Builders of car-body welding lines need a floor-standing, six-axis robot arm that carries a heavy spot-welding gun around a body shell and holds it still at each weld. A robot maker sells it through system integrators. They fit their own gun, place the arm in cells of many sizes, often beside other robots, and repair it on site between shifts. The arm travels by truck in one piece, folded.

It works in weld spatter, dust and dripping cooling water, over three shifts. The control cabinet exists already and supplies three-phase 200 V. The gun needs air, water, welding current, and cables for its own motor and signals. All of these must follow the arm from the base without catching on the car body.

| Need | Target or limit |
|---|---|
| Yearly volume | 1500 |
| Payload | 165 kg, centre of mass anywhere within 250 mm of the flange's centre |
| Reach, column axis to wrist centre | 2651 mm |
| Turn about the column | 180° each way |
| Joint speed | at least 100°/s for the three main joints, 130°/s for the wrist's |
| Repeatability | 0.3 mm |
| Mass without gun | at most 1250 kg |
| Base on the floor, with sockets but no plugs | at most 1050 x 850 mm |
| Height folded | at most 2.0 m |
| Tool interface | ISO 9409-1-125-6-M10 |
| Lines to the gun | two air and two water at 6 bar; 40 A welding supply, continuous |
| End stops | hold against the drive's full torque; the shoulder's swing can be shortened on site |
| Life of joints and cables | 20 000 hours |

The designer's answer:

**What 165 kg does at full stretch**

The gun weighs 1619 N. Its centre can lie 250 mm beyond the flange. If I put the flange 225 mm from the wrist's centre, the wrist carries 1619 x 0.475 = 769 N m, and the last axis 1619 x 0.25 = 405 N m.

For the reach I take a shoulder 285 mm out from the column's axis and 650 mm up, a lower arm of 1150 mm, an elbow rise of 250 mm and 1225 mm on to the wrist. With the lower arm 76° forward this gives 285 + 1150 sin 76° + √(250² + 1225²) = 2651 mm.

I call the axes S, L, U, R, B and T, from the floor up. In that pose the gun's centre is 2.84 m from the shoulder, so the gun alone asks 4.6 kN m of L. A 28.4 N m motor behind a 201 to 1 reducer gives 28.4 x 201 x 0.8 = 4570 N m. Nothing is left for the arm itself, so L needs help.

A counterweight would have to take off about 5 kN m. On a half-metre lever that is a tonne of iron, which breaks the mass limit. I use springs instead. A cast pot swings on trunnions behind the shoulder, and its rod pulls on the foot of the lower arm. Three nested coil springs give 26 + 16 + 14 = 56 N/mm. At full reach they pull 26 kN on a lever of 216 mm, or 5.6 kN m. With the lower arm upright the lever is only 28 mm, but there the pull works the wrong way and adds 16 kN x 28 mm = 0.45 kN m.

The springs can't take off the moment of a level upper arm. I estimate that L is left with 4450 N m at most, to be confirmed by weighing. Holding it takes 4450 / 201 = 22 of the motor's 28.4 N m.

**Where the other motors go**

A parallel link would let the U motor sit at the shoulder. But folded for the truck, the two arms close to 14.5°, and the link would have a quarter of its leverage (sin 14.5° = 0.25). I put the U motor on the elbow's own axis, with the same motor and reducer as L.

Motors in the wrist would be the simplest drive for R, B and T. Each weighs 10.5 kg, and moving three of them from about 0.1 m out to 1.225 m adds some 350 N m to U and L, and L has about 120 N m to spare. So they stand on the back of the elbow casing and drive three concentric shafts through spur pairs. R has a hollow reducer at the front of the arm. B is driven by one spiral bevel pair. T goes through a bevel pair, a spur pair in a flat case on the wrist's left side, and another bevel pair.

With 11.5 N m motors the rated torques are 1100 N m at R, 1360 at B and 710 at T. The needs are 769, 769 and 405, before the wrist's own weight. T is geared so that most of its reduction, 105 to 1, comes last; the bevels before it carry little more than motor torque.

The fastest main motor turns at 110 x 203 / 6 = 3720 rpm, against 4000 allowed. The T shaft is 18 mm thick and free over 766 mm. Merely pinned at its ends it would whirl near 3700 rpm, and it runs at 2600.

**A column with a hole through it**

Cables led round the outside of a column that turns 360° would sweep the cell. I choose a hollow S reducer, 30 to 1, behind a 17 to 115 spur pair, with the motor standing beside the shoulder. A steel tube keeps the grease off the cables, and an acetal liner of 79 mm bore lets them slide. Three bundles, 1.0 to 1.2 m long, lie in open loops on a tray under the base's floor and take up the turn. Three hand-holes behind the drum guard reach them.

Outside, hoses and cables climb the arm in rubber-lined clamps, mostly on folded brackets. Those for the gun end at sockets and unions on a ring on the upper arm, where the integrator plugs in the gun.

**Castings and what they ask**

At 1500 a year, the large hollow shapes are sand-cast. Welded boxes would need long seams and stress relief before every bore, and dies for pieces this size would serve too few. Patterns get 1° of draft and pockets 1.5°. Reducer seats, registers and screw faces have stock and are machined.

Ductile iron goes where mass sits low or loads are high: base, turning head, lower arm, balancer case and wrist base. I estimate 260 MPa at the root of the base's pedestal in an emergency stop, still to be tested, which rules out grey iron. Grade 400-15 yields at 250 MPa, so the base needs 500-7 (320 MPa), which the model doesn't name yet. The elbow casing, upper arm and wrist body are aluminium A356. The arm's narrow tube, 144 outside and 124 inside, sees 1.86 kN m from the gun, or at most 14 MPa, so strength doesn't call for iron.

Thick places must be fed while they freeze. That is why the front wall of the column under the L motor is 60 mm thick.

Gears are 16MnCr5, hobbed and case-hardened. Nearly all guards and brackets are laser-cut S235, left flat, folded or rolled. Motors, reducers, bearings, bevels, seals and connectors are bought.

**Ends of travel**

S must turn 180° each way, so a fixed stop would be in the way. A stopper on the base swings 35° to either side, and a dog on the head meets it at 181.4°. The drive's peak of 11.5 kN m makes 31 kN there. A horn on the base backs the stopper, but its 25 mm pin would see only 310 MPa if it took all of it.

On L, cast lugs meet the arm's dog at +78° and -63.5°. For a small cell, a pin is drawn out of that dog and meets two steel blocks. They bolt to a ring of holes 15° apart and are set for -20° and +64°. U ends on two polyurethane buffers.

**Building and repairing it**

The S reducer goes onto the head first, and the head onto the base. Its 18 case screws are reached one after another through a single plugged hole as the head turns. Then follow the L reducer, the lower arm, the balancer (closed in a press), the elbow and the upper arm. The wrist is built and shimmed on the bench, slides onto two splines and is held by twelve M10 screws. It comes off the same way, without opening the elbow. The balancer's rod pin may only be drawn with a fork holding the springs.

**Check against the brief**

- Payload: to be tested. The torques above are enough at R, B and T. L and U hold it with at most 22 of 28.4 N m by estimate; with the reducer's losses L's margin is about 3 %, so the first arm must be weighed.
- Reach: met, 2651 mm. Turn: met, 180° each way.
- Speed: the gearing gives 110°/s for the main joints and 145°/s for the slowest wrist joint. Lifting the full gun at that speed is to be tested: L then needs 4450 N m x 1.92 rad/s / 0.8 = 10.7 kW for a moment, from a motor rated at 4.4 kW. Its torque curve must first show 27.7 N m at 3685 rpm, or the motor must grow.
- Repeatability: to be tested; the reducers' lost motion decides it.
- Mass: met, 1100 kg of 1250.
- Base: met, under 925 x 770 mm over feet and sockets, of 1050 x 850.
- Folded height: met, 650 + 1150 cos 62° + 616 cos 13.5° - 85 sin 13.5° = 1770 mm of 2000, at the valve's pipe.
- Tool interface: met, with six M10 on a 125 circle and a 10 mm dowel hole. A tool centres on the 80 mm bore or on the 160 mm rim, which is 8 mm long. Behind it the flange is 180 across, for the zeroing gauge; at the tool's face that would be 20 mm too wide for a tool to centre on. The 160 leaves no room for a second circle of threads.
- Lines to the gun: the 16 mm² welding cores are laid out for 45 A against 40, so that is met; the 6 bar lines are to be pressure-tested.
- End stops: the shoulder's swing can be shortened, so that is met. Holding against full torque is to be tested on all three main axes; with L folded back, U lacks a stop (see below).
- Life: to be tested for the joints. Missed for the cables, which bend too tightly in the column to be trusted with 20 000 hours.
- Spatter, dust and water: not shown. Seals close the gearboxes, but long stretches of polyurethane hose lie bare and need a spatter-proof sleeve; then the arm needs a spray test.
- Lines clear of the car body: not shown; their loops must be traced through the whole travel.
- Repair between shifts: to be timed on the first arm.
- Volume: the processes are chosen for 1500 a year; foundry and machine hours are still to be reckoned.

Two weak spots can't stay. The S stop doesn't absorb a run at full speed and reach: the gun alone brings 3 kJ, and stopper and dog are then renewed. So that the arm can't break through and hit someone, the stop needs a crushable element that yields only above the drive's 31 kN, sized for arm, gun and the drive's push together and tested at full speed; its stroke lets S run on past 181.4°, which the bundles must allow for. The bundles in the column bend to radii of about 42, 31 and 40 mm, where 44, 46 and 71 are usual, so they are the likeliest to miss 20 000 hours. The cable room and the tube's mouths must grow until each bundle keeps its usual radius, which may raise the base.

Three more points stay open. The springs work at 790 of 830 MPa; their fatigue life must be worked out, and if it falls short they need thicker wire, more coils and a longer pot. With L folded back, the valve deck would meet the balancer about 21° before U's upper buffer, and the controller has to stop U short. That is no end stop, so the deck must be reshaped or the buffer moved in. The thin ball bearing on the wrist's left side is near its static rating at R's peak torque; a 6010 has the same bore and outside, but the gear case must give it 6 mm more width.

To the buyer: the model that follows has neither the S stop's crushable element nor the wider cable bends. Both hold up its release, as do the three open points.

design.py (build123d, millimetres) builds the pieces and their assembly, and ends with product, the parts list, where each made piece names the folder of its shop programs. Its other words: bodies: what moves as one, the first standing still; joins: how the copies of a body hold; joints: a tree, each at 0 in the pose drawn; stops: copies that meet at the end of a range; loops: pins that close a linkage; couples: gears, screws, belts and cables; springs: their two ends; order: each copy with the way it comes from, and how far; show: about six seconds of the product at work; stands: false if it is held, hung or bolted down; mounted: what a wall, door or bench holds; beside: lies by the product; bends: pressed aside as the other moves; yearly: how many are made in a year; spec: the ratings, loads, sizes and flows of such a product; drives: what moves each axis; tools: tool points with their payload; harnesses: wires and cables with their ends, holds and runs, cut to length; tolerances: datums, sizes and fits that matter, by piece. Part 1 of 6:

FILE: design.py
"""Six-axis spot-welding robot: payload 165 kg, reach 2651 mm, folded for shipping."""

import functools
import math

from build123d import *


X, Y, Z = Vector(1, 0, 0), Vector(0, 1, 0), Vector(0, 0, 1)
CUT = Mode.SUBTRACT

# Axes. In each link's frame x points forward, y to the motor side and z up.
SHOULDER_X, SHOULDER_Z = 285, 650
LOWER_LENGTH, ELBOW_RISE, UPPER_LENGTH, WRIST_LENGTH = 1150, 250, 1225, 225
POSE = {"S": 89, "L": -62, "U": -75.5, "R": 0, "B": -56, "T": 0}
# L works from -60 and is parked 2 degrees further back; its range takes that in
# U counts from square to the lower arm. The controller cuts it short near the floor and the balancer.
LIMITS = {"S": (-180, 180), "L": (-62, 76), "U": (-82.5, 170), "R": (-360, 360), "B": (-130, 130), "T": (-360, 360)}

# Fits and screws
PLAY, SPIGOT_PLAY, GRIP, SEAT, LEAD = 0.04, 0.1, 0.02, 0.01, 0.5  # off a pilot, off a casting's spigot, round a needle cup, at a bearing seat, lead-in chamfer
HUB_FIT, RACE_FIT, SHIM = 0.015, 0.005, 1  # a keyed hub is tight by this; off a journal that runs in needles; a bevel's shim, picked on assembly
DOWEL_FIT = {5: 0.012, 14: 0.018, 16: 0.018}  # m6, by diameter; the holes for a pair of dowels are reamed through both pieces at assembly
DRAFT, CORE_DRAFT, SPOT_FACE = 1, 1.5, 3  # degrees on a pattern and in a pocket or core box; a screw's seat lies this deep under the cast skin
SLOPE = math.tan(math.radians(DRAFT))
KEY_PROUD = {5: 2, 6: 2.5, 8: 2, 10: 3}  # by width, after DIN 6885; the hub's keyway is 0.3 deeper
CIRCLIPS = {50: (47, 2.15, 2, 57)}  # DIN 471: groove, its width, the ring's thickness and outside
CORD, CORD_CHAMFER = 2.5, 3.5  # an O-ring in a seat's chamfer: squeezed 18 %, the corner filled to 80 %
PITCH = {3: 0.5, 4: 0.7, 5: 0.8, 6: 1, 8: 1.25, 10: 1.5, 12: 1.75, 16: 2, 20: 2.5, 24: 3}
CLEAR = {3: 3.4, 4: 4.5, 5: 5.5, 6: 6.6, 8: 9, 10: 11, 12: 13.5, 16: 17.5, 20: 22}
CAP_HEAD = {3: (5.5, 2.5), 4: (7, 3), 5: (8.5, 4), 6: (10, 5), 8: (13, 6), 10: (16, 8), 12: (18, 10), 16: (24, 14), 20: (30, 17)}
BEARINGS = {"30202": (15, 35, 11.75), "3004": (20, 42, 16), "6010": (50, 80, 16), "3207": (35, 72, 27), "16010": (50, 80, 10), "6908": (40, 62, 12), "HK1816": (18, 24, 16),
            "HK3520": (35, 42, 20), "HK4020": (40, 47, 20), "HK5020": (50, 58, 20)}  # bore, outside, width
NEEDLES, CUP_WALL = {"HK1816": (2, 23), "HK3520": (2.5, 36), "HK4020": (2.5, 41), "HK5020": (3, 42)}, 1  # diameter and count
LOCK_NUTS = {"KM1": (12, 22, 17, 4), "KM4": (20, 32, 26, 6)}  # DIN 981, pitch 1: thread, outside, face, width

# Taper roller bearing 30202, as its maker gives it
TAPER_BORE = 15  # bore
TAPER_OD = 35  # outside diameter
TAPER_T = 11.75  # width in all, back to back
TAPER_B = 11  # width of the inner ring
TAPER_CW = 10  # width of the outer ring
TAPER_RI = 0.6  # inner ring: corner radius at the back, smallest
TAPER_RO = 0.6  # outer ring: corner radius at the back, smallest
TAPER_ROLLER = 4.7  # roller diameter, middle
TAPER_N = 14  # rollers
TAPER_ANGLE = 13.134  # outer raceway from the axis
TAPER_LEAN = 11.067  # roller axis from the shaft's axis
TAPER_APEX = -57.987  # height where the cones meet
TAPER_S = 65.118  # from there to the roller's middle

# Servo motors: the flange's face is z = 0 and the shaft points to +z.
MAIN_MOTOR = dict(side=180, flange=20, body=175, brake=220, length=262, pilot=114.3, circle=200, screw=12, shaft=35, reach=79, key=(10, 8, 56), bolt=8, encoder=72)
WRIST_MOTOR = dict(side=130, flange=12, body=125, brake=170, length=208, pilot=110, circle=145, screw=8, shaft=22, reach=35, key=(6, 6, 20), bolt=8, encoder=76)
MOTOR_PILOT, SOCKET_RISE, PLUG_BEND, PLUG_TAIL = 3, 14, 40, 50


def spread(count, step, middles=(0,)):
    """Angles of clusters of count, step apart, about each of middles."""
    return [middle + (k - (count - 1) / 2) * step for middle in middles for k in range(count)]


def evenly(count, first=0):
    return [first + k * 360 / count for k in range(count)]


# Cycloidal reducers: the output face is z = 0; the case's flange lies between the two depths. A register stands on the face and centres the link
S_REDUCER = dict(outer=480, front=424, pilot=410, carrier=364, length=143, flange=(90, 120), circle=450, screw=12, holes=evenly(18, 10),
                 outputs=[(16, 167, spread(4, 14, (30, 150, 270)))], post=30, input=130, ratio=30, register=300)
MAIN_REDUCER = dict(outer=370, front=320, pilot=320, carrier=290, length=123, flange=(60, 85), circle=345, screw=12, holes=evenly(24, 7.5),
                    outputs=[(12, 125, spread(7, 9, (0, 120, 240))), (16, 96, spread(2, 18, (0, 120, 240)))], post=0, input=50, ratio=201)
ARM_REDUCER = dict(outer=222, front=184, pilot=184, carrier=168, length=78, flange=(26, 44), circle=204, screw=8, holes=evenly(16, 11.25),
                   outputs=[(10, 70, spread(4, 18, (0, 120, 240)))], post=0, input=60, ratio=81, register=80)
BEND_REDUCER = dict(ARM_REDUCER, screw=10, holes=spread(3, 30, (30, 150, 270)), outputs=[(8, 74, spread(4, 11, (0, 120, 240)))], input=44, ratio=100, register=84)
TOOL_REDUCER = dict(outer=182, front=140, pilot=128, carrier=114, length=62, flange=(9, 33), circle=166, screw=8, holes=spread(5, 10, (0, 180)),
                    outputs=[(8, 48.5, spread(3, 30, (0, 120, 240)))], post=0, input=28, ratio=105)
REGISTER, REGISTER_STOCK, GEAR_ROOM = 5, 4, 45

# Base
FOOT_Z, BASE_RADIUS, PEDESTAL_RADIUS, BASE_TOP = 40, 338, 243, 135
FOOT = [(315, 110), (333, 205, 150), (388, 335, 25), (376, 380, 25), (298, 383, 40), (205, 333, 150), (110, 315)]
ANCHORS, FOOT_DOWELS, FOOT_JACKS = [(315, 270), (265, 320)], [(355, 340), (330, 305), (305, 338)], [(282, 288)]
BASE_FLOOR = (92, 104)  # closes the S reducer's grease bath
TRAY_RADIUS, TRAY_Z, TRAY_CIRCLE = 278, 10, 260  # a sheet closes the cable room from below
TOWER_BACK, TOWER_FRONT, TOWER_HALF, TOWER_TOP, TOWER_ROOF, HORN_TOP = -480, -380, 125, 320, 28, 365
HAND_HOLES, HAND_HOLE, HAND_HOLE_TOP = (0, 90, -90), (200, 275, -60, 60, 20), 86  # behind the drum guard, into the cable room
GUARD_RADIUS, GUARD_Z, GUARD_SHEET = 330, (42, 282), 2
GUARD_SEAM, GUARD_END, GUARD_GAP, GUARD_SCREW_Z = 120, 157, 0.7, 52
STOPPER_X, STOPPER_Z, STOPPER_D, STOPPER_SEAT, STOPPER_BOSS_END = -425, (326, 356), 25, 45, 258
# Swung either way, the stopper ends S at 181.4 degrees and holds twice the drive's peak torque. After a run into it at speed, it and the dog are renewed.
STOPPER_SWING, STOPPER_HALF, STOPPER_LENGTH = 35, 12, 77
STOPPER_BUFFER, STOPPER_BUFFER_AT, DOG_THICK, DOG_DOWEL = (14, 30), Vector(47, 0, 15), 26, (16, 50)
POINTER_Y, POINTER_TIP = (45, TOWER_HALF), -312
PANEL_SHEET, PLATE_SHEET = 3, 4
PANEL_X = TOWER_BACK - PLATE_SHEET
BASE_SOCKETS = {"power": (-28, 130), "wrist power": (26, 130), "signal": (80, 130)}
BASE_UNIONS = [(-82, z) for z in (48, 81, 114, 147)]
BOARD_AT, BOARD_SIZE, BOARD_HOLES, STANDOFF = (20, 254), (90, 50), (80, 40), 8
CELL_Y, HATCH, HATCH_WINDOW, HATCH_SCREWS = 13, (128, 80), (100, 60), (114, 66)  # the board comes out on its hatch
EARTH_AT, WELD_EARTH_AT, LOCK_WASHER, RING_LUG = Vector(-462, 70, 12), Vector(-462, -10, 12), 0.7, 1.2  # on bare patches of the housing's floor
GASKET, GASKET_FREE, GROMMET = 2, 3, (28, 35, 42, 3)  # foam as squeezed and as cut; the grommet's bore, hole, outside and lip
WELD_BOX, WELD_BOX_TOE = dict(x=(-490, -325), y=(TOWER_HALF, 219), z=(44, 170)), -268  # its front wall follows the drum guard
WELD_COVER, WELD_WINDOW = (-484, -280, 48, 166, 3), (-466, -304, 64, 150, 6)
DUCT_RADIUS, DUCT_Z, DUCT_ARC, DUCT_RIM = 85, (110, 317), (55, 385), 15
DUCT_AT = (-430, -TOWER_HALF - DUCT_RADIUS - GUARD_SHEET)

# Turning head
HEAD_SEAT = BASE_TOP + S_REDUCER["flange"][1]
TABLE_RADIUS, TABLE_Z, DECK_Z, PAD_Z = 338, (285, 305), 335, 325
S_MODULE, S_TEETH, S_GEAR_Z = 2.5, (17, 115), (268, 293)
S_MOTOR_Y, S_MOTOR_Z = S_MODULE * sum(S_TEETH) / 2, 445
TUBE_D, TUBE_BORE, TUBE_Z, CENTRE_GEAR_BORE, TUBE_SEAL, TUBE_SEAL_Z, LINER_BORE = 95, 85, 88, 112, (120, 12), 96, 79
LINER_COLLAR = (326, 329)  # between the tube's end and a lip in the head
SLEEVE_D, SEAL_BORE, SEAL_WIDTH, SEAL_DEPTH, COUPLING_Z, S_CUP_Z, PEDESTAL_ROOM = 50, 72, 8, 25, (320, 440), 325, (352, 410)
PINION_KEY, PINION_KEY_Z = (10, 8, 36), 343
WALL_Y, STOP_RADIUS, STOP_CIRCLE = (23, 51), 255, 225
TABLE_PARTING, WALL_PARTING = sum(TABLE_Z) / 2, sum(WALL_Y) / 2
STOP_HOLES, STOP_BLOCKS, BLOCK_HEIGHT = [-60 + 15 * k for k in range(12)], (97.5, -22.5), (30, 52)
# The lower arm's dog has two faces; each meets a lug on the head's drum at this angle of L.
L_STOPS, LUG_Y = {78: [(62, 190), (170, 270)], -63.5: [(45, 186), (-12, 334)]}, (-45, -10)
# For the whole travel, and to fold the arm, it is pushed in; a set screw locks it in either place.
STOP_PIN_AT, STOP_PIN, STOP_PIN_TRAVEL, STOP_PIN_LOCK = Vector(63, WALL_Y[0] - BLOCK_HEIGHT[1] - 2, 227), (36, 80), 22, (12, 21, 31)  # lock: depth, angle, radius
STOP_BOSS_END = STOP_PIN_AT.Y - STOP_PIN[1] - 16  # inside the beam
TAB_Y, TAB_HOLES = WALL_Y[1] - 3, [(60, 254), (60, 268)]  # two screws keep the threads for the zeroing gauge clean
L_MOTOR_Y, L_OUTPUT_Y, DRUM_Y, DRUM_RADIUS, COLLAR_Y = 72, -85, -45, 200, 137
DRUM_ROOM = (300, 40)  # cored behind the L and U reducers
# Under the L motor the collar runs on into the column, and a haunch ties the two together
COLLAR_RADII, COLLAR_ARC, HAUNCH_ANGLES, HAUNCH_TOE = (142, 165), (-140, 185), (-134, -104, -70), (265, 420)
COLUMN_X, COLUMN_Y, COLUMN_TOP = (152, 300), (-10, 128), 496
COLUMN_ROOM_Y, COLUMN_ROOM_Z, COLUMN_ROOM_END = (20, 98), (345, 445), 240  # cored from behind; the front wall feeds the drum as it freezes
L_CASE_Y = L_OUTPUT_Y + MAIN_REDUCER["flange"][1]
TRUNNION, EAR_IN, EAR_OUT, TRUNNION_D, TRUNNION_CIRCLE, CAP_THICK = Vector(-310, -130, 650), 153, 196, 50, 47, 8
EAR_LEG = 36  # the cast faces of the ears, and those of the rod's fork, stand 6 clear of the balancer
LEG_PARTING = 2 * TRUNNION.Y - WALL_PARTING
POST_HEIGHT, POST_SPAN, POST_TUBE = 78, (62, 40), (11, 2)

# Lower arm: z runs from the shoulder to the elbow. Rows: z, back, front, outer face, inner face, and the two edges of the front bevel.
BEAM = [(0, -125, 204, -268, -53, 150, -165), (190, -98, 200, -273, -54, 144, -205), (360, -94, 180, -281, -80, 116, -226), (550, -96, 155, -291, -119, 86, -244),
        (750, -100, 135, -306, -161, 68, -262), (950, -108, 128, -322, -203, 66, -284), (1130, -135, 150, -328, -208, 100, -300)]
BEAM_WALL, BEAM_CORNER, HUB_RADIUS, HUB_Y, HUB_FLOOR, HUB_RELIEF = 8, 18, 205, -50, 24, 160
ELBOW_SHIFT = -150  # the elbow's stack is the shoulder's, moved this far along y
L_CLUSTER, U_CLUSTER = 86, 60
ROD_PIN, ROD_PIN_D, ROD_BOSS_D, ROD_BOSS_Y, ROD_PIN_CIRCLE, FORK_HALF = (-215, -18), 40, 104, -228, 38, 31
RIM_Y, BRIDGE_Y, BRIDGE_BACK, AXIS_RECESS, AXIS_CAP_CIRCLE = -334, -270, -224, 12, 20
ARM_PADS, PAD_SCREWS = [(45, -286, 330), (40, -328, 915)], 36
ARM_COVER = dict(x=(-62, 62), z=(670, 850), y=-319)
OVAL, POCKET_FLOOR, BRIDGE_PARTING = ((-2, 555), (64, 150), 31.9), L_OUTPUT_Y - HUB_FLOOR - SPOT_FACE, BRIDGE_Y + 18

# Balancer: x runs from the trunnions toward the rod's pin.
POT_RADIUS, POT_ROOM, POT_X, POT_MOUTH, POT_CIRCLE, POT_BOSS, LID_CENTRE = 145, 133, (-245, 295), 240, 132, 147, -6
ROD_D, ROD_THREAD, ROD_LENGTH, EYE_NECK, EYE_WIDTH = 40, 24, 487, 85, 50
PISTON_D, PISTON_THICK, BUSH_D, BUSH_LENGTH, WIPER, LID_BOSS, LID_SPIGOT = 236, 22, 50, 70, 7, 80, 8
# 56 N/mm together: 16 kN upright and 26 kN at full reach. With a 165 kg gun 250 beyond the flange they leave L 4450 N m
# at most, which is the level upper arm's own moment; holding it takes 22 of the motor's 28.4 N m.
# They are sized as cycled, hot-coiled and preset springs (EN 13906-1): with the coil's curvature no wire sees over 790 of 830 MPa,
# none is stroked by more than 350, and each stays 0.04 x coils x outside from solid.
# None is over 5.1 diameters long, so none buckles. Each stands on its own step and pilot at both ends, 5 clear of the next; the middle one is wound the other way.
SPRINGS = {"outer": dict(outer=236, wire=22, coils=9, free=815, step=0, hand="right"), "middle": dict(outer=182, wire=17, coils=11.5, free=810, step=5, hand="left"),
           "inner": dict(outer=138, wire=14, coils=14, free=630, step=10, hand="right")}
PISTON_DISH = 16
CUP_SEAT, CUP_SHOULDER, POT_BOSS_IN, EYE_LOCK = 21, 42, 121, Vector(-62, 23, 0)

# Elbow casing and upper arm: x counts from the elbow.
GEARBOX_X, GEARBOX_TOP, GEARBOX_HALF, APRON_PORT, APRON_PORTS = (200, 305), 392, 140, 30, [(222, 62), (207, 22), (192, -18)]
ELBOW_MODULE, GEARBOX_WALL, U_PORTS = 2, 14, [(-105, 50), (-105, -50)]
# A cheek and a shelf tie the gearbox to the U drum. The cheek's ends carry the buffers that the lower arm's dog meets at these angles of U
CHEEK_Y, CHEEK_TOP, GUSSET_Y, SHELF_RIB_Z, U_STOPS = -184, 216, -158, (94, 112), (-83.5, 171)
U_DOG, U_DOG_HALF, U_DOG_Y, BUFFER, BUFFER_Y = (208, 262), 25, -134, (50, 20), -160
# Motor's place about the R axis, teeth of pinion and wheel, and where the teeth lie
WRIST_DRIVES = {"R": dict(at=(70, 70), teeth=(40, 59), x=(265, 280)), "B": dict(at=(70, -70), teeth=(40, 59), x=(247, 262)),
                "T": dict(at=(-70, 0), teeth=(32, 38), x=(226, 244))}
PINION_START, PINION_FLOOR, PINION_HUB, PINION_WASHER = 210, 236, 38, (8.4, 27, 5)
ARM_SPIGOT, ARM_FLANGE, ARM_CIRCLE, SPIGOT_LENGTH, ARM_WASHER = 160, 20, 113, 8, (10.5, 20, 2)
R_OUTPUT_X, BELL_SEAT, ARM_SEAL, ARM_FLANGE_D = 1010, 36, (65, 16), 256
BELL_X = R_OUTPUT_X - ARM_REDUCER["flange"][1]
# Concentric shafts: body, bore, ends, the seats of the hubs, where the needle cups begin, and teeth and length of the spline
# The B and T shafts carry torque only: their front ends float in the splines of the wrist, which comes off without them.
SHAFTS = {"R": dict(d=48, bore=38, x=(265, 975), hubs=(55, 48), cups=(276,)), "B": dict(d=35, bore=22, x=(247, 1074), hubs=(35,), cups=(264, 314), spline=(41, 20)),
          "T": dict(d=18, bore=0, x=(223.5, 1098), hubs=(18,), spline=(20, 18))}  # two cups in the B shaft carry the T shaft's overhung wheel
SPLINE_MODULE, SPLINE_PLAY, SPLINE_NECK = 0.8, 0.03, 12
R_BEARING_X, KEEPER_THICK = GEARBOX_X[1] - SPIGOT_LENGTH, 1.6
# At the motors' peak no key bears more than 135 MPa
SMALL_KEY, WIDE_KEY, LONG_KEY, WHEEL_KEY, T_WHEEL_KEY = (5, 5, 22), (8, 5, 20), (8, 5, 25), (5, 5, 14), (6, 6, 18)
# Bronze washers keep the B and T wheels between the R wheel and a milled pad on the casing's wall
THRUST_WASHER, THRUST_D, THRUST_PAD, END_PLAY = 3, {"B": 50, "T": 28}, 28, 0.5
THRUST_PAD_X = WRIST_DRIVES["T"]["x"][0] - THRUST_WASHER - END_PLAY
RING_X, RING_LUGS, DECK_TOP = 790, (-48, -90, -146), 440
LOOSE_COVER, COVER_STRAP, COVER_SCREWS = (160, 300), (207, 223), (6, 174)

# Wrist: about the point where R, B and T cross.
NECK_RADIUS, WRIST_FLANGE, B_OUTPUT_Y, B_DISC, JOURNAL, JOURNAL_SEAL = 43, 18, -62, 16, 15, (58, 4)
JOURNAL_RELIEF = (70, 0.5)  # keeps the gear case and its seal off the inner ring of the 16010
FLANGE_CUTTER = (80, 100, (-148, 148))  # diameter, radius of its path and arc
RING_RADIUS, RING_Y, COVER_CIRCLE, COVER_RIM, COVER_CROWN = 134, (-72, -146), 123, 8, 19
BIG_BEVEL = dict(module=2.5, teeth=25, face=10, bore=35, hub=50, front=27, back=60, key=WIDE_KEY, recess=(42.7, 34))
SMALL_BEVEL = dict(module=2, teeth=22, face=9, bore=15, hub=25, front=18, back=42, key=SMALL_KEY)
# Each bevel is drawn against its own shim by a nut or an end screw
SMALL_END_WASHER, BIG_END_WASHER, BEVEL_NUT, NUT_SLOT = (5.3, 20, 3), (8.4, 42, 5), (42, 6), (5, 2)
SPIRAL, NECK_SHOULDER, NECK_BORE = 35, -BIG_BEVEL["back"] - SHIM, 65.5
# In the neck, z counts from the wrist's centre toward the elbow. The B spindle runs in a 3207 and a 6908, the T spindle inside it in a needle cup and a 3004
SPINDLE_BEARINGS = {"HK1816": 44, "3207": -NECK_SHOULDER, "3004": 102, "6908": 158}
B_SPINDLE_Z, T_SPINDLE_Z, B_COUPLING_Z, SLEEVE_END = (27.5, 122), (18.5, 146), (130, 150, 172), 209
SPINDLE_FLANGE, SPINDLE_CIRCLE, SPINDLE_ROOM, SOCKET_D, SOCKET_DEPTH = 60, 25.5, 36, 26, 21
WAVE_WASHER = (53, 61.5, 3)  # as fitted behind the 6908
# Fine threads: diameter, pitch, and where they begin and end
BEVEL_THREAD, SPINDLE_THREAD, CROSS_THREAD, SLEEVE_THREAD = (35, 1, B_SPINDLE_Z[0], 36), (20, 1, 94, 103), (12, 1, 104, 98.5), (76, 1.5, SLEEVE_END, 194)
NECK_THREAD, NECK_RELIEF = (*SLEEVE_THREAD[:3], 191), (77, 4)
SIDE_MODULE, SIDE_TEETH, SIDE_GEAR_Y, SIDE_HUB, SIDE_HUB_Y = 2.5, (52, 32), (87, 97), 28, (74, 99)
CROSS_KEYS, BIG_KEY, CROSS_HEAD, NUT_ROOM = (31, 85), 50, (20, 3), (32, 5.5)
LAY_X = SIDE_MODULE * sum(SIDE_TEETH) / 2
SIDE_CASE_Y, SIDE_COVER, SIDE_BOSS = (70, 99), 9, 50
SIDE_BEARINGS_Y = (SMALL_BEVEL["back"] + SHIM, SIDE_HUB_Y[0])  # outer faces of two taper roller bearings, back to back
SIDE_OUTLINE = [(-84, -36, 20), (-40, -84, 20), (58, -84, 30), (158, -31, 12), (158, 31, 12), (58, 84, 30), (-40, 84, 20), (-84, 36, 20)]
SIDE_SCREWS = [(x, s * z) for x, z in ((-74, 32), (-34, 74), (40, 74), (100, 52)) for s in (1, -1)]
BODY_X, BODY_HALF, T_OUTPUT_X = (135, 160, 172), 71, 205
B_INPUT_END, T_INPUT_END = -B_OUTPUT_Y - BIG_BEVEL["recess"][1] - 0.5, LAY_X + T_SPINDLE_Z[0] - T_OUTPUT_X  # short of their bevels' faces
FLANGE_D, FLANGE_BACK, TOOL_RIM = 180, 198, (160, 8)  # a tool centres on the rim: its diameter and length

# Hose and cable clamps: bore, outside, width, height of the axis over the foot
HOSE_CLAMP, CABLE_CLAMP, BRANCH_CLAMP, CONDUIT_HOLDER, STUD = (38, 60, 44, 42), (30, 48, 28, 32), (20, 38, 24, 32), (60, 78, 36, 60), 13
BRACKET_SHEET, SHELF_Z, OUTRIGGER_Z = 6, 480, 222

# Frames of the links
HEAD = Rot(0, 0, -90)
BASE = HEAD * Rot(0, 0, -POSE["S"])
SHOULDER = Vector(SHOULDER_X, 0, SHOULDER_Z)
LOWER = HEAD * Pos(SHOULDER) * Rot(0, POSE["L"], 0)
ELBOW = LOWER * Pos(0, 0, LOWER_LENGTH) * Rot(0, -POSE["U"], 0)
UPPER = ELBOW * Pos(0, 0, ELBOW_RISE)
WRIST = UPPER * Pos(UPPER_LENGTH, 0, 0) * Rot(POSE["R"], 0, 0)
TILT = WRIST * Rot(0, -POSE["B"], 0)
ROD_LINE = (Pos(SHOULDER) * Rot(0, POSE["L"], 0) * Pos(ROD_PIN[0], TRUNNION.Y, ROD_PIN[1])).position - TRUNNION
POT = HEAD * Pos(TRUNNION) * Rot(0, -math.degrees(math.atan2(ROD_LINE.Z, ROD_LINE.X)), 0)
PISTON_X = ROD_LINE.length - EYE_NECK - ROD_LENGTH
SPRING_X = PISTON_X - PISTON_DISH
SPRING_FITTED = POT_X[1] - LID_SPIGOT - SPRING_X
ORIGIN, ARM_TOP, R_AXIS = Vector(), Z * LOWER_LENGTH, Z * ELBOW_RISE
# What is screwed to the connector housing leans with its drafted sides and front
WELD_SIDE, DUCT_SIDE = (Pos(0, s * TOWER_HALF, TOWER_TOP) * Rot(s * DRAFT, 0, 0) * Pos(0, -s * TOWER_HALF, -TOWER_TOP) for s in (1, -1))
POINTER_SIDE = Pos(TOWER_FRONT, 0, TOWER_TOP) * Rot(0, -DRAFT, 0) * Pos(-TOWER_FRONT, 0, -TOWER_TOP)

# ---------------------------------------------------------------- features

FEATURES = []  # blanks, holes, seats and bends as they are modelled, for the machine programs


def note(kind, **sizes):
    FEATURES.append(dict(kind=kind, **sizes))


def across(axis, level):
    """The sketch plane square to an axis: (y, z) across X, (x, z) across Y, (x, y) across Z."""
    return Plane.YZ.offset(level) if axis == X else Plane.XZ.offset(-level) if axis == Y else Plane.XY.offset(level)


def stand(point, way, turn=0, toward=None):
    """The place of a piece whose z points along way and whose x is turned from upright."""
    toward = toward or (X if abs(way.Z) > 0.9 else Z)
    return Plane(Vector(point), x_dir=toward, z_dir=way).location * Rot(0, 0, turn)


def polar(radius, angle):
    return radius * math.cos(math.radians(angle)), radius * math.sin(math.radians(angle))


def circle_of(centre, way, radius, angles, turn=0):
    return [(stand(centre, way, turn + angle) * Pos(radius, 0, 0)).position for angle in angles]


def corners(points):
    """Each corner (u, v, size) of a closed outline as one point, a chamfer's two (size < 0) or an arc's three (size > 0)."""
    found = []
    for k, point in enumerate(points):
        here, size = Vector(*point[:2]), point[2] if len(point) > 2 else 0
        back, on = ((Vector(*points[j % len(points)][:2]) - here).normalized() for j in (k - 1, k + 1))
        half = math.radians(back.get_angle(on)) / 2
        if size > 0:
            leg = size / math.tan(half)
            found.append([here + back * leg, here + (back + on).normalized() * (size / math.sin(half) - size), here + on * leg])
        else:
            found.append([here - back * size, here - on * size] if size else [here])
    return found


def anticlockwise(points):
    return points[::-1] if sum(a[0] * b[1] - a[1] * b[0] for a, b in zip(points, points[1:] + points[:1])) < 0 else points


def outline(points):
    """A face from corners (u, v), (u, v, radius) or (u, v, -chamfer)."""
    found, edges = corners(anticlockwise(points)), []
    for corner, following in zip(found, found[1:] + found[:1]):
        if len(corner) > 1:
            edges.append(Edge.make_three_point_arc(*corner) if len(corner) == 3 else Edge.make_line(*corner))
        if (following[0] - corner[-1]).length > 1e-6:
            edges.append(Edge.make_line(corner[-1], following[0]))
    return Face(Wire(edges))


def sector(inner, outer, arc, corner=7):
    rims = [[polar(radius, angle) for angle in (arc[0], sum(arc) / 2, arc[1])] for radius in (outer, inner)]
    face = Face(Wire([Edge.make_three_point_arc(*rim) for rim in rims] + [Edge.make_line(rims[0][k], rims[1][k]) for k in (0, 2)]))
    return face.fillet_2d(corner, face.vertices())


def oblong(u0, u1, v0, v1, radius=0):
    return [(u0, v0, radius), (u1, v0, radius), (u1, v1, radius), (u0, v1, radius)]


def centred(middle, size, radius=0):
    return oblong(middle[0] - size[0] / 2, middle[0] + size[0] / 2, middle[1] - size[1] / 2, middle[1] + size[1] / 2, radius)


def mirrored(half):
    """Corners of an outline that is symmetric about u, from those on one side."""
    return half + [(u, -v, *size) for u, v, *size in half[::-1]]


def leaning(points, k, level, angle=DRAFT, square=()):
    """An outline whose walls along coordinate k lean inward, away from a parting at level. Walls that stand at one of square stay as they are."""
    points, found, sense = [list(point) for point in anticlockwise(points)], [], 1 - 2 * k
    for a, b in zip(points, points[1:] + points[:1]):
        found.append(a)
        wall, (low, high) = a[1 - k], sorted((a[k], b[k]))
        if wall == b[1 - k] and wall not in square and high - low > sum(map(abs, a[2:] + b[2:])) + 1:
            crest, inward = min(max(level, low), high), math.copysign(math.tan(math.radians(angle)), sense * (b[k] - a[k]))
            found += [[crest, wall][::sense]] * (low < crest < high)
            for point in (a, b):
                point[1 - k] += inward * abs(point[k] - crest)
    return found


def drafted(solid, pull, level, angle, is_wall):
    """The solid's halves on both sides of the parting, with their walls leaning inward."""
    box, halves = solid.bounding_box(), []
    low, high = box.min.dot(pull), box.max.dot(pull)
    crest = min(max(level, low), high)
    for half in solid.split(Plane(pull * crest, z_dir=pull), Keep.BOTH) if low + 0.01 < crest < high - 0.01 else [solid]:
        away, walls = pull if half.center().dot(pull) > crest else -pull, [face for face in half.faces() if is_wall(face)]
        halves.append(half.draft(walls, Plane(pull * crest, z_dir=away), angle) if walls else half)
    return halves


def prism(axis, shape, start, end, edge=(0, 0), mode=Mode.ADD, parted=None, square=()):
    """Extrudes corners or a sketch along an axis; edge gives the radii round its start and its end.
    In a casting it narrows away from parted, a pull and a level, except for the faces that stand at one of square."""
    angle, is_end = CORE_DRAFT if mode == CUT else DRAFT, lambda face: abs(face.normal_at().dot(axis)) > 0.99
    if parted and parted[0] != axis:
        shape = leaning(shape, [other for other in (X, Y, Z) if other != axis].index(parted[0]), parted[1], angle, square)
    solid = Solid.extrude(across(axis, start) * (outline(shape) if isinstance(shape, list) else shape.face()), axis * (end - start))
    is_wall = lambda face: not is_end(face) if parted[0] == axis else is_end(face) and round(face.center().dot(axis), 3) not in square
    halves = drafted(solid, *parted, angle, is_wall) if parted else [solid]
    for radius, out in zip(edge, (axis * (start - end), axis * (end - start))):
        for k, half in enumerate(halves if radius else ()):
            rim, = (face.edges() for face in half.faces() if is_end(face) and face.normal_at().dot(out) > 0)
            if rim := [e for e in rim if len(halves) < 2 or abs((e @ 0.5).dot(parted[0]) - parted[1]) > 1e-4]:
                halves[k] = half.fillet(radius, rim)
    return add(halves[0].fuse(halves[1]) if halves[1:] else halves[0], mode=mode)


def spin(centre, way, profile, arc=(0, 360), mode=Mode.ADD, parted=None):
    """Revolves corners (radius, height) about the line through centre along way. In a casting it narrows away from the height parted."""
    if parted is not None:
        profile = leaning(profile, 1, parted, CORE_DRAFT if mode == CUT else DRAFT, (0,))
    solid = Solid.revolve(Plane.XZ * outline(profile), arc[1] - arc[0], Axis.Z)
    return add(stand(centre, way, arc[0]) * solid, mode=mode)


def boss(points, way, d, height, edge=0, mode=Mode.ADD, draft=0):
    """Round bosses that rise from points along way."""
    solid = Solid.revolve(Plane.XZ * outline([(0, 0), (d / 2, 0), (d / 2 - height * math.tan(math.radians(draft)), height, edge), (0, height)]), 360, Axis.Z)
    add([stand(point, way) * solid for point in points], mode=mode)


def turned(profile):
    """A lathe's work about z, from corners (radius, z)."""
    note("turned", profile=profile)
    spin(ORIGIN, Z, profile)


def as_cast(builder):
    """All that is modelled so far comes from the mould; what follows is machined."""
    note("blank", shape=builder.part)


def drill(points, way, d, depth, through=True, fit=False, seat=None):
    """Holes from points along way. A fit is reamed; seat is a counterbore (d, height) whose floor lies at the point."""
    points = [Vector(p) for p in points]
    note("hole", points=points, way=way, d=d, depth=depth, through=through, fit=fit, seat=seat, tap=0)
    boss(points, way, d, depth, mode=CUT)
    if seat:
        boss(points, -way, *seat, mode=CUT)


def tap(points, way, d, depth, through=False, pitch=None):
    """Threads from points along way; a blind one is drilled two pitches deeper."""
    points, pitch = [Vector(p) for p in points], pitch or PITCH[d]
    core, drilled = round(d - pitch + 0.001, 1), depth + (0 if through else 2 * pitch)
    note("hole", points=points, way=way, d=core, depth=drilled, through=through, fit=False, seat=None, tap=d, pitch=pitch, thread=depth)
    steps = [] if through else [(core / 2, depth), (core / 2, drilled)]
    solid = Solid.revolve(Plane.XZ * outline([(0, 0), (d / 2, 0), (d / 2, depth), *steps, (0, drilled)]), 360, Axis.Z)
    add([stand(point, way) * solid for point in points], mode=CUT)


def bore(point, way, d, depth, through=False, lead=LEAD):
    """A seat with a lead-in and a square floor."""
    note("bore", point=Vector(point), way=way, d=d, depth=depth, through=through, lead=lead)
    mouth = [(d / 2 + lead, 0), (d / 2, lead)] if lead else [(d / 2, 0)]
    spin(point, way, [(0, 0), *mouth, (d / 2, depth), (0, depth)], mode=CUT)


def key_shape(d, key, z, mode):
    """A round-ended key on the +x side of a shaft."""
    width, height, length = key
    top = d / 2 + KEY_PROUD[width]
    prism(X, oblong(-width / 2, width / 2, z - length / 2, z + length / 2, width / 2), top - height, top, mode=mode)


def keyseat(d, key, z):
    note("keyseat", d=d, key=key, z=z)
    key_shape(d, key, z, CUT)


def keyway(d, key, start, end):
    floor = d / 2 + KEY_PROUD[key[0]] + 0.3
    note("keyway", width=key[0], to=floor, start=start, end=end)
    prism(Z, oblong(0, floor, -key[0] / 2, key[0] / 2), start, end, mode=CUT)


def groove(d, root, start, end):
    note("groove", d=d, root=root, start=start, end=end)
    spin(ORIGIN, Z, oblong(root / 2, d / 2 + 1, start, end), mode=CUT)


def circlip_groove(d, face):
    """For a ring that lies beyond the face that it holds."""
    root, width, _, _ = CIRCLIPS[d]
    groove(d, root, face, face + width)


def half_tooth(module, teeth, radius, backlash):
    """Half the angle, in degrees, that a 20 degree involute tooth spans at a radius."""
    involute = lambda angle: math.tan(angle) - angle
    pressure, pitch_radius = math.radians(20), module * teeth / 2
    rolled = math.acos(min(pitch_radius * math.cos(pressure) / radius, 1))
    return math.degrees((math.pi * module / 2 - backlash) / (2 * pitch_radius) + involute(pressure) - involute(rolled))


def tip_radius(module, teeth):
    return module * (teeth / 2 + 1)


def spur_teeth(module, teeth, start, end, backlash=0.06):
    """Cuts the gaps of a spur gear about z, with a tooth on +x."""
    note("teeth", module=module, teeth=teeth, start=start, end=end, backlash=backlash)
    root, tip = module * (teeth / 2 - 1.25), tip_radius(module, teeth) + 0.1
    foot = max(root, module * teeth / 2 * math.cos(math.radians(20)))
    flanks = [[polar(r, side * (180 / teeth - half_tooth(module, teeth, r, backlash))) for r in (root, foot, (foot + tip) / 2, tip)] for side in (1, -1)]
    edges = [Edge.make_three_point_arc(*flank[1:]) for flank in flanks] + [Edge.make_line(flanks[0][0], flanks[1][0])]
    edges += [Edge.make_line(flank[3], (tip + module, 0)) for flank in flanks] + [Edge.make_line(*flank[:2]) for flank in flanks if foot > root]
    gap = Solid.extrude(Pos(0, 0, start) * Face(Wire(edges)), Z * (end - start))
    add([Rot(0, 0, angle) * gap for angle in evenly(teeth, 180 / teeth)], mode=CUT)


def spline_bore(teeth):
    return SPLINE_MODULE * (teeth - 2)


def inner_spline(teeth, start, end):
    """The gaps of an involute spline in a hub about z, with a gap on +x."""
    radii = [SPLINE_MODULE * (teeth / 2 + height) for height in (-1.1, -0.5, 0, 0.6, 1.2)]
    gaps = [polar(radius, angle + side * half_tooth(SPLINE_MODULE, teeth, radius, -SPLINE_PLAY)) for angle in evenly(teeth) for side in (-1, 1) for radius in radii[::-side]]
    note("spline", outline=gaps, start=start, end=end)
    prism(Z, gaps, start, end, mode=CUT)


def bent(axis, path, thickness, start, end):
    """Sheet folded along a path of (u, v) or (u, v, inner radius); the metal lies to the path's left."""
    points = [Vector(*p[:2]) for p in path]
    ways = [(b - a).normalized() for a, b in zip(points, points[1:])]
    near, far, radii = [], [], []
    for given, point, before, after in zip(path, points, ways[:1] + ways, ways + ways[-1:]):
        turn, radius = before.cross(after).Z, given[2] if len(given) > 2 else thickness
        other = point + Z.cross(before + after) * (thickness / (1 + before.dot(after)))
        sizes = (0, 0) if abs(turn) < 1e-9 else (radius + thickness, radius) if turn > 0 else (radius, radius + thickness)
        near.append((point.X, point.Y, sizes[0]))
        far.append((other.X, other.Y, sizes[1]))
        radii.append(radius)
    note("bent", axis=axis, path=near, radii=radii, thickness=thickness)
    prism(axis, near + far[::-1], start, end)


# ---------------------------------------------------------------- screw patterns, shared by holes and screws


def case_holes(reducer, centre, way, turn=0):
    return circle_of(centre, way, reducer["circle"] / 2, reducer["holes"], turn)


def output_holes(reducer, row, centre, way, turn=0):
    return circle_of(centre, way, *reducer["outputs"][row][1:], turn)


def motor_holes(motor, centre, way):
    return circle_of(centre, way, motor["circle"] / 2, evenly(4, 45))


def shifted(points, by):
    return [Vector(point) + by for point in points]


def on_side(side, points, way):
    """Points and a direction, leant with a side of the connector housing."""
    return [(side * Pos(point)).position for point in points], (side * Pos(way)).position - side.position


def radial(angle):
    return Vector(*polar(1, angle))


def wrist_motor_at(axis):
    return Vector(GEARBOX_X[0], *WRIST_DRIVES[axis]["at"]) + R_AXIS


GUARD_ANGLES, PANEL_ANGLES, SEAM_Z = (20, 60, 100), (129, 148), (80, 170, 260)
PANEL_HOLES = [Vector(TOWER_BACK, s * (TOWER_HALF - 9), z) for s in (1, -1) for z in (20, 160, 300)]
SOCKET_HOLES = [Vector(PANEL_X, y + a, z + b) for y, z in BASE_SOCKETS.values() for a in (-16, 16) for b in (-65, 65)]
STANDOFF_HOLES = [Vector(PANEL_X, BOARD_AT[0] + a * BOARD_HOLES[0] / 2, BOARD_AT[1] + b * BOARD_HOLES[1] / 2) for a in (1, -1) for b in (1, -1)]
HATCH_HOLES = [Vector(PANEL_X, BOARD_AT[0] + a * HATCH_SCREWS[0] / 2, BOARD_AT[1] + b * HATCH_SCREWS[1] / 2) for a in (1, -1) for b in (1, -1)]
POINTER_HOLES, POINTER_DOWELS, POINTER_DOWEL = [Vector(TOWER_FRONT, y, 258) for y in (58, 94)], [Vector(TOWER_FRONT, y, 258) for y in (74, 114)], (5, 12)
WELD_COVER_HOLES = [Vector(x, WELD_BOX["y"][1], z) for x in (-475, -292) for z in (72, 142)]
TRAY_HOLES = circle_of(Z * TRAY_Z, Z, TRAY_CIRCLE, evenly(4, 45))
WELD_BOX_HOLES = [Vector(x, TOWER_HALF, z) for x in (-455, -400) for z in (75, WELD_BOX["z"][1] + 14)]
WELD_SOCKET, WELD_STUD = Vector(WELD_BOX["x"][0], 175, 105), Vector(-465, 195, WELD_BOX["z"][1])
WELD_PASSAGE = Vector(-364, TOWER_HALF, 78)
DUCT_HOLES = [Vector(DUCT_AT[0], -TOWER_HALF, z) for z in (200, 300)]
BASE_CLAMPS = {"hoses": Vector(-290, -42, 110), "cables": Vector(-290, 38, 110)}
DOG_HOLES = circle_of(Z * PAD_Z, Z, 315, spread(4, 6, (-7,)))
DOG_DOWELS = circle_of(Z * PAD_Z, Z, 292, (-15, -5.5))
# With its plug out, a driver reaches each screw of the S reducer's case through this hole as the head is turned
DRIVER_HOLE, PAD_PLUG = radial(150) * S_REDUCER["circle"] / 2 + Z * PAD_Z, radial(-72) * 292 + Z * PAD_Z
STOP_PIN_PLACE = stand(STOP_PIN_AT, -Y, 90 + STOP_PIN_LOCK[1])
TAB_SCREWS = [SHOULDER + Vector(x, TAB_Y, z) for x, z in TAB_HOLES]
STOP_PIN_SCREW = STOP_PIN_PLACE * stand((STOP_PIN_LOCK[2], 0, STOP_PIN_LOCK[0]), X)
SHELF_HOLES = [Vector(x, -292, PAD_Z) for x in (-5, 35)]
DECK_CLAMPS = {"hoses": Vector(-10, -175, DECK_Z), "arm": Vector(50, -160, DECK_Z), "head": Vector(122, 130, DECK_Z), "mouth": Vector(78, 20, DECK_Z)}
SHELF_CLAMPS = {"rear": Vector(-45, -440, SHELF_Z), "front": Vector(155, -448, SHELF_Z), "cable": Vector(165, -372, SHELF_Z)}
POST_HOLES = [Vector(a * POST_SPAN[1], S_MOTOR_Y + b * POST_SPAN[0], S_MOTOR_Z + MAIN_MOTOR["brake"]) for a in (1, -1) for b in (1, -1)]
CENTRE_GEAR_HOLES = circle_of(Z * S_GEAR_Z[0], Z, 68, evenly(6))
TRUNNION_HOLES = {s: circle_of(TRUNNION + Y * s * EAR_OUT, Y * s, TRUNNION_CIRCLE, evenly(4, 45)) for s in (1, -1)}
ROD_PIN_AT = Vector(ROD_PIN[0], ROD_BOSS_Y, ROD_PIN[1])
ROD_PIN_HOLES = circle_of(ROD_PIN_AT, -Y, ROD_PIN_CIRCLE, evenly(8))
AXIS_CAP_HOLES = circle_of(Y * (BRIDGE_Y + AXIS_RECESS), -Y, AXIS_CAP_CIRCLE, evenly(6))
PAD_HOLES = [Vector(pad) + Z * s * PAD_SCREWS / 2 for pad in ARM_PADS for s in (1, -1)]
STAND_X, STAND_CLAMPS = -32, {"cable": -66, "hoses": -124}

ARM_COVER_HOLES = [Vector(x, ARM_COVER["y"], z) for x in (ARM_COVER["x"][0] + 11, ARM_COVER["x"][1] - 11) for z in (ARM_COVER["z"][0] + 11, ARM_COVER["z"][1] - 11)]
LID_HOLES = circle_of(X * POT_X[1], X, POT_CIRCLE, evenly(12, 15))
END_CAP_X, END_CAP_CIRCLE = POT_X[0] - 4, 50
END_CAP_HOLES = circle_of(X * END_CAP_X, -X, END_CAP_CIRCLE, evenly(3))
ARM_HOLES = circle_of(X * GEARBOX_X[1], X, ARM_CIRCLE, evenly(16, 11.25))
KEEPER_HOLES = circle_of(X * R_BEARING_X, X, 46.5, evenly(3))  # washers on these hold the R shaft's bearing
DECK_HOLES = [Vector(x, y, GEARBOX_TOP) for x in (236, 280) for y in (-45, 55)]
PLATE_HOLES = [Vector(x, y, DECK_TOP) for x in (225, 280) for y in (-92, 102)]
JUNCTION_Y, JUNCTION_GLAND, GLAND_LENGTH = 244, Vector(120, 275, 384), 30
JUNCTION_HOLES = [Vector(x, JUNCTION_Y, z) for x in (20, 100) for z in (290, 400)]
VALVE_AT = Vector(85, 190, DECK_TOP)
VALVE_HOLES = [VALVE_AT + X * s * 40 for s in (1, -1)]
OUTRIGGER_HOLES = [Vector(x, GUSSET_Y, OUTRIGGER_Z + 35) for x in (236, 280)]
OUTRIGGER_CLAMPS = {"hoses": Vector(140, -455, OUTRIGGER_Z), "cable": Vector(215, -385, OUTRIGGER_Z), "front": Vector(400, -186, OUTRIGGER_Z)}
APRON_CLAMP = Vector(235, -30, 104)
PORT_HOLES = [Vector(x, GEARBOX_HALF, z) for x, z in ((234, 94), (180, -50))]
ARM_CLAMPS = {name: Rot(angle, 0, 0) * stand((x, 0, 94), Z, toward=-Y) for name, x, angle in (("upper rear", 470, 0), ("upper front", 690, 50))}
BAND_RADIUS, BAND_X, BAND_SCREWS = 83, (752, 820), (20, 160)
BAND_HOLES = [Rot(angle, 0, 0) * Pos(sum(BAND_X) / 2, 0, BAND_RADIUS) for angle in BAND_SCREWS]
RING_HOLES = circle_of(X * RING_X, X, 118, RING_LUGS)
RING_UNIONS = [Vector(RING_X, y, z) for y in (22, 54) for z in (128, 158)]
RING_SOCKET, RING_EARTH = Vector(RING_X, 122, -48), Vector(RING_X, 104, -92)
RING_PORTS = [Vector(RING_X, y, z) for y, z in ((88, 122), (120, 68), (124, 30))]
COVER_HOLES = circle_of(Y * RING_Y[1], -Y, COVER_CIRCLE, evenly(6, 6))
SIDE_CASE_HOLES = [Vector(148, SIDE_CASE_Y[0], s * z) for z in (47, 62) for s in (1, -1)]
SIDE_TOP = SIDE_CASE_Y[1] + SIDE_COVER
CONDUIT_ARM_HOLES = [Vector(72, SIDE_TOP, s * 44) for s in (1, -1)]  # over the gear case's wall, outside the grease
CONDUIT_Y = 244
CONDUIT_FRAME = Rot(0, 20, 0) * Pos(0, CONDUIT_Y, 14)  # x runs down the middle of the conduit's plate
CONDUIT_CLAMP, CONDUIT_PLATE_HOLES = Vector(111, -BRACKET_SHEET, -57), [Vector(x, 0, s * 85) for x in (101, 121) for s in (1, -1)]
# Every grease bath has an inlet and an outlet; the S outlet lies behind the right drum panel
GREASE_PORTS = {"base": [(radial(-140) * (PEDESTAL_RADIUS + 1) + Z * 111, -radial(-140), 49)],
                "wrist": [(Vector(0, -15, 53), -Z, 15)], "tilt": [(Vector(LAY_X, -14, 35), -Z, 12)],
                "head": [(SHOULDER + Vector(0, L_MOTOR_Y - 3, s * 112), -Y, 29) for s in (1, -1)] + [(Vector(110, -70, DECK_Z), -Z, 35)],
                "elbow": [(Vector(x, L_MOTOR_Y - 3 + ELBOW_SHIFT, z), -Y, 29) for x, z in U_PORTS] + [(Vector(250, GEARBOX_HALF, z), -Y, GEARBOX_WALL + 1) for z in (320, 180)]}
PLUG_CIRCLE, TABLE_PLUGS = 312, (60, 75, 90, 105, 120, 135, 165, 180, 195)  # threads for further S dogs
# Reamed holes on both sides of each joint take the zeroing gauge; they stand in line when the axis is at home.
GAUGE_D, S_GAUGE, U_GAUGE_Y = 6, radial(170) * 328, -142
GAUGE_HOLES = {"elbow": [(Vector(0, U_GAUGE_Y, -DRUM_RADIUS), Z)], "upper arm": [(Vector(BELL_X - 12, 0, ARM_REDUCER["outer"] / 2), -Z)],
               "wrist": [(Vector(R_OUTPUT_X - UPPER_LENGTH + 9, 0, 84), -Z), (Vector(0, B_OUTPUT_Y + 7, 91), -Z)],
               "tilt": [(Vector(0, -115, RING_RADIUS), -Z), (Vector(sum(BODY_X[1:]) / 2, 92, 0), -Y)], "flange": [(Vector(0, -FLANGE_D / 2, 13), Y)]}
R_CLUSTER, B_CLUSTER = 30, 90
SPINDLE_HOLES = circle_of(Z * B_SPINDLE_Z[1], Z, SPINDLE_CIRCLE, evenly(6))
BRAKE_THREADS = [Vector(a * POST_SPAN[0], b * POST_SPAN[1], -MAIN_MOTOR["brake"]) for a in (1, -1) for b in (1, -1)]
# A buffer's foot on the elbow casing; z points at the dog
BUFFERS = [Rot(0, stop, 0) * stand((s * (U_DOG_HALF + BUFFER[1]), BUFFER_Y, -sum(U_DOG) / 2), X * -s - Y * SLOPE) for stop, s in zip(U_STOPS, (1, -1))]


# ---------------------------------------------------------------- castings
# The foundry brings those of aluminium to T6 before they are machined.


def grease_ports(body):
    for point, way, wall in GREASE_PORTS[body]:
        if wall > 15:
            drill([point], way, 6, wall)
        tap([point], way, 10, 12 if wall > 15 else wall, through=wall <= 15, pitch=1)


def gauge_holes(piece):
    for point, way in GAUGE_HOLES[piece]:
        drill([point], way, GAUGE_D, 6, through=False, fit=True)


def make_base():
    """It is parted at its sole."""
    sole, flare, front = (Z, 0), TOWER_HALF + TOWER_TOP * SLOPE, TOWER_FRONT + (TOWER_TOP - 180) * SLOPE
    with BuildPart() as base:
        with BuildSketch(mode=Mode.PRIVATE) as plan:
            Circle(BASE_RADIUS)
            for a in (1, -1):
                for b in (1, -1):
                    add(outline([(a * p[0], b * p[1], *p[2:]) for p in FOOT]))
            fillet([v for v in plan.vertices() if abs(Vector(v).length - BASE_RADIUS) < 0.01 and abs(v.Y) > 1], 20)
        prism(Z, plan.sketch, 0, FOOT_Z, edge=(0, 4), parted=sole)
        prism(Z, oblong(300, 350, -50, 50, 5), 0, FOOT_Z, parted=sole)  # datum pad
        rim = GUARD_RADIUS + (GUARD_Z[0] - 20) * SLOPE
        spin(ORIGIN, Z, [(0, 20), (rim, 20), (rim, 62, -2), (312, 62, -2), (310, FOOT_Z + 1, -4), (PEDESTAL_RADIUS + 3, FOOT_Z + 1, 14), (PEDESTAL_RADIUS, BASE_TOP), (0, BASE_TOP)], parted=0)
        # Connector housing, with the stopper's horns and the tunnel to the pedestal
        prism(Y, [(TOWER_BACK, 0), (-200, 0), (-200, 124), (-308, 124, 20), (front, 180, 20), (front, TOWER_TOP, 6), (TOWER_BACK, TOWER_TOP)], -flare, flare, parted=sole, square=[TOWER_BACK])
        for s in (1, -1):
            prism(Z, [(-462, s * 122, 6), (-392, s * 122, 6), (-392, s * 62, 6), (-440, s * 62, 6), (-462, s * 85, 6)], TOWER_TOP - 5, HORN_TOP, edge=(0, 4), parted=sole)
            cheek = [Vector(along, STOPPER_HALF).rotate(Axis.Z, STOPPER_SWING) for along in (38, 56)]  # backs the stopper where the dog strikes
            prism(Z, [(STOPPER_X + p.X, s * p.Y) for p in cheek] + [(-395, s * 80), (-425, s * 70)], TOWER_TOP, STOPPER_Z[1], parted=sole)
        boss([(STOPPER_X, 0, TOWER_TOP)], Z, 56, STOPPER_Z[0] - TOWER_TOP, draft=DRAFT)
        # Cable room under the floor and grease bath over it
        spin(ORIGIN, Z, [(0, 0), (285, 0), (283, 20, -5), (222, 20, 14), (220, BASE_FLOOR[0], -8), (0, BASE_FLOOR[0])], mode=CUT)
        for angle in HAND_HOLES:
            prism(Z, Rot(0, 0, angle) * outline(oblong(*HAND_HOLE)), TRAY_Z, HAND_HOLE_TOP, edge=(0, 10), mode=CUT, parted=sole)
        boss([Z * BASE_TOP], -Z, 396, BASE_TOP - BASE_FLOOR[1], edge=-3, mode=CUT, draft=CORE_DRAFT)
        prism(Y, [(TOWER_BACK, 12), (-150, 12), (-150, BASE_FLOOR[0] - 4), (-235, BASE_FLOOR[0] - 4, 10), (-255, 110, 10), (-312, 110, 25), (front - 12, 172, 25),
                  (front - 12, TOWER_TOP - TOWER_ROOF, 8), (TOWER_BACK, TOWER_TOP - TOWER_ROOF)], 16 - TOWER_HALF, TOWER_HALF - 16, mode=CUT, parted=sole, square=[TOWER_BACK])
        boss(shifted(TRAY_HOLES, Z * 12), -Z, 24, 12, draft=CORE_DRAFT)
        boss([(STOPPER_X, 0, TOWER_TOP - 20)], -Z, 56, TOWER_TOP - 20 - STOPPER_BOSS_END, edge=-4, draft=CORE_DRAFT)  # carries the stopper's pin
        prism(Y, [(STOPPER_X + 20, 300), (STOPPER_X + 20, 262), (TOWER_FRONT - 6, 240), (TOWER_FRONT - 6, 300)], -11, 11, parted=(Z, TOWER_TOP))
        boss([Z * BASE_FLOOR[1]], Z, TUBE_SEAL[0] + 24, TUBE_SEAL_Z + TUBE_SEAL[1] - BASE_FLOOR[1], edge=-2, draft=CORE_DRAFT)
        as_cast(base)
        bore(Z * BASE_TOP, -Z, S_REDUCER["pilot"], 22, lead=CORD_CHAMFER)
        bore(Z * (TUBE_SEAL_Z + TUBE_SEAL[1]), -Z, *TUBE_SEAL)
        bore(Z * TUBE_SEAL_Z, -Z, TUBE_SEAL[0] - 12, TUBE_SEAL_Z - BASE_FLOOR[0], through=True, lead=0)
        tap(case_holes(S_REDUCER, Z * BASE_TOP, Z), -Z, 12, 24)
        feet = lambda places: [(a * x, b * y, FOOT_Z) for x, y in places for a in (1, -1) for b in (1, -1)]
        drill(feet(ANCHORS), -Z, CLEAR[20], FOOT_Z)  # eight M20 anchors
        drill(feet(FOOT_DOWELS), -Z, 16, FOOT_Z)
        drill(feet(FOOT_JACKS), -Z, 8, FOOT_Z)
        bore((STOPPER_X, 0, STOPPER_Z[0]), -Z, STOPPER_D, STOPPER_SEAT)
        tap([(STOPPER_X, 0, STOPPER_Z[0] - STOPPER_SEAT)], -Z, 8, 23, through=True)
        tap(TRAY_HOLES, Z, 6, 12)
        tap(*on_side(POINTER_SIDE, POINTER_HOLES, -X), 6, 13, through=True)
        drill(*on_side(POINTER_SIDE, POINTER_DOWELS, -X), POINTER_DOWEL[0], POINTER_DOWEL[1] - PANEL_SHEET, through=False, fit=True)
        tap(PANEL_HOLES, X, 6, 14)
        tap([(point.X, point.Y, 0) for point in (EARTH_AT, WELD_EARTH_AT)], Z, 6, EARTH_AT.Z, through=True)
        tap(*on_side(WELD_SIDE, WELD_BOX_HOLES, -Y), 6, 14)
        drill(*on_side(WELD_SIDE, [WELD_PASSAGE], -Y), GROMMET[2] + 2, 23)
        tap(*on_side(DUCT_SIDE, DUCT_HOLES, Y), 6, 12)
        tap(shifted(BASE_CLAMPS.values(), Z * 14), -Z, 8, 14, through=True)
        for angle in (s * a for a in GUARD_ANGLES + PANEL_ANGLES for s in (1, -1)):
            tap([radial(angle) * GUARD_RADIUS + Z * GUARD_SCREW_Z], -radial(angle), 6, 12)
        grease_ports("base")
    return base.part


def reducer_drum(centre):
    """The round housing of an L or U reducer, with the motor's wall."""
    spin(centre, Y, [(0, DRUM_Y), (DRUM_RADIUS, DRUM_Y, -2), (DRUM_RADIUS, WALL_Y[0], -4), (DRUM_RADIUS + 10, WALL_Y[0]), (DRUM_RADIUS + 10, WALL_Y[1]),
                     (196, WALL_Y[1]), (190, 58), (150, 58, 10), (140, L_MOTOR_Y - 3), (0, L_MOTOR_Y - 3)], parted=WALL_PARTING)
    half = MAIN_MOTOR["side"] / 2
    prism(Y, oblong(centre.X - half, centre.X + half, centre.Z - half, centre.Z + half, 16), centre.Y + 60, centre.Y + L_MOTOR_Y, parted=(Y, centre.Y))


def motor_seat(pad, into, wall):
    """Pilot and threads for a main motor, and a seat with a shoulder for its lip seal."""
    bore(pad, into, MAIN_MOTOR["pilot"], MOTOR_PILOT + 1, lead=0)
    bore(pad + into * (MOTOR_PILOT + 1), into, SEAL_BORE, SEAL_DEPTH - MOTOR_PILOT - 1, lead=0)
    bore(pad + into * SEAL_DEPTH, into, SEAL_BORE - 12, wall - SEAL_DEPTH, through=True, lead=0)
    tap(motor_holes(MAIN_MOTOR, pad, -into), into, 12, 23)


def reducer_seats(centre):
    """Seats and threads for an L or U reducer, its motor and the motor's lip seal."""
    bore(centre + Y * DRUM_Y, Y, MAIN_REDUCER["outer"] + 4, L_CASE_Y - DRUM_Y, lead=0)
    bore(centre + Y * L_CASE_Y, Y, MAIN_REDUCER["pilot"], DRUM_ROOM[1] - 3, lead=CORD_CHAMFER)
    motor_seat(centre + Y * L_MOTOR_Y, -Y, L_MOTOR_Y - L_CASE_Y - DRUM_ROOM[1])
    tap(case_holes(MAIN_REDUCER, centre + Y * L_CASE_Y, Y), Y, 12, 28)


def dog_face(stop, share):
    """A point (x, z) of the lower arm, this share of the way out along the face that meets a stop."""
    inner, outer = (Vector(*point) for point in L_STOPS[stop])
    return tuple(inner + (outer - inner) * share)[:2]
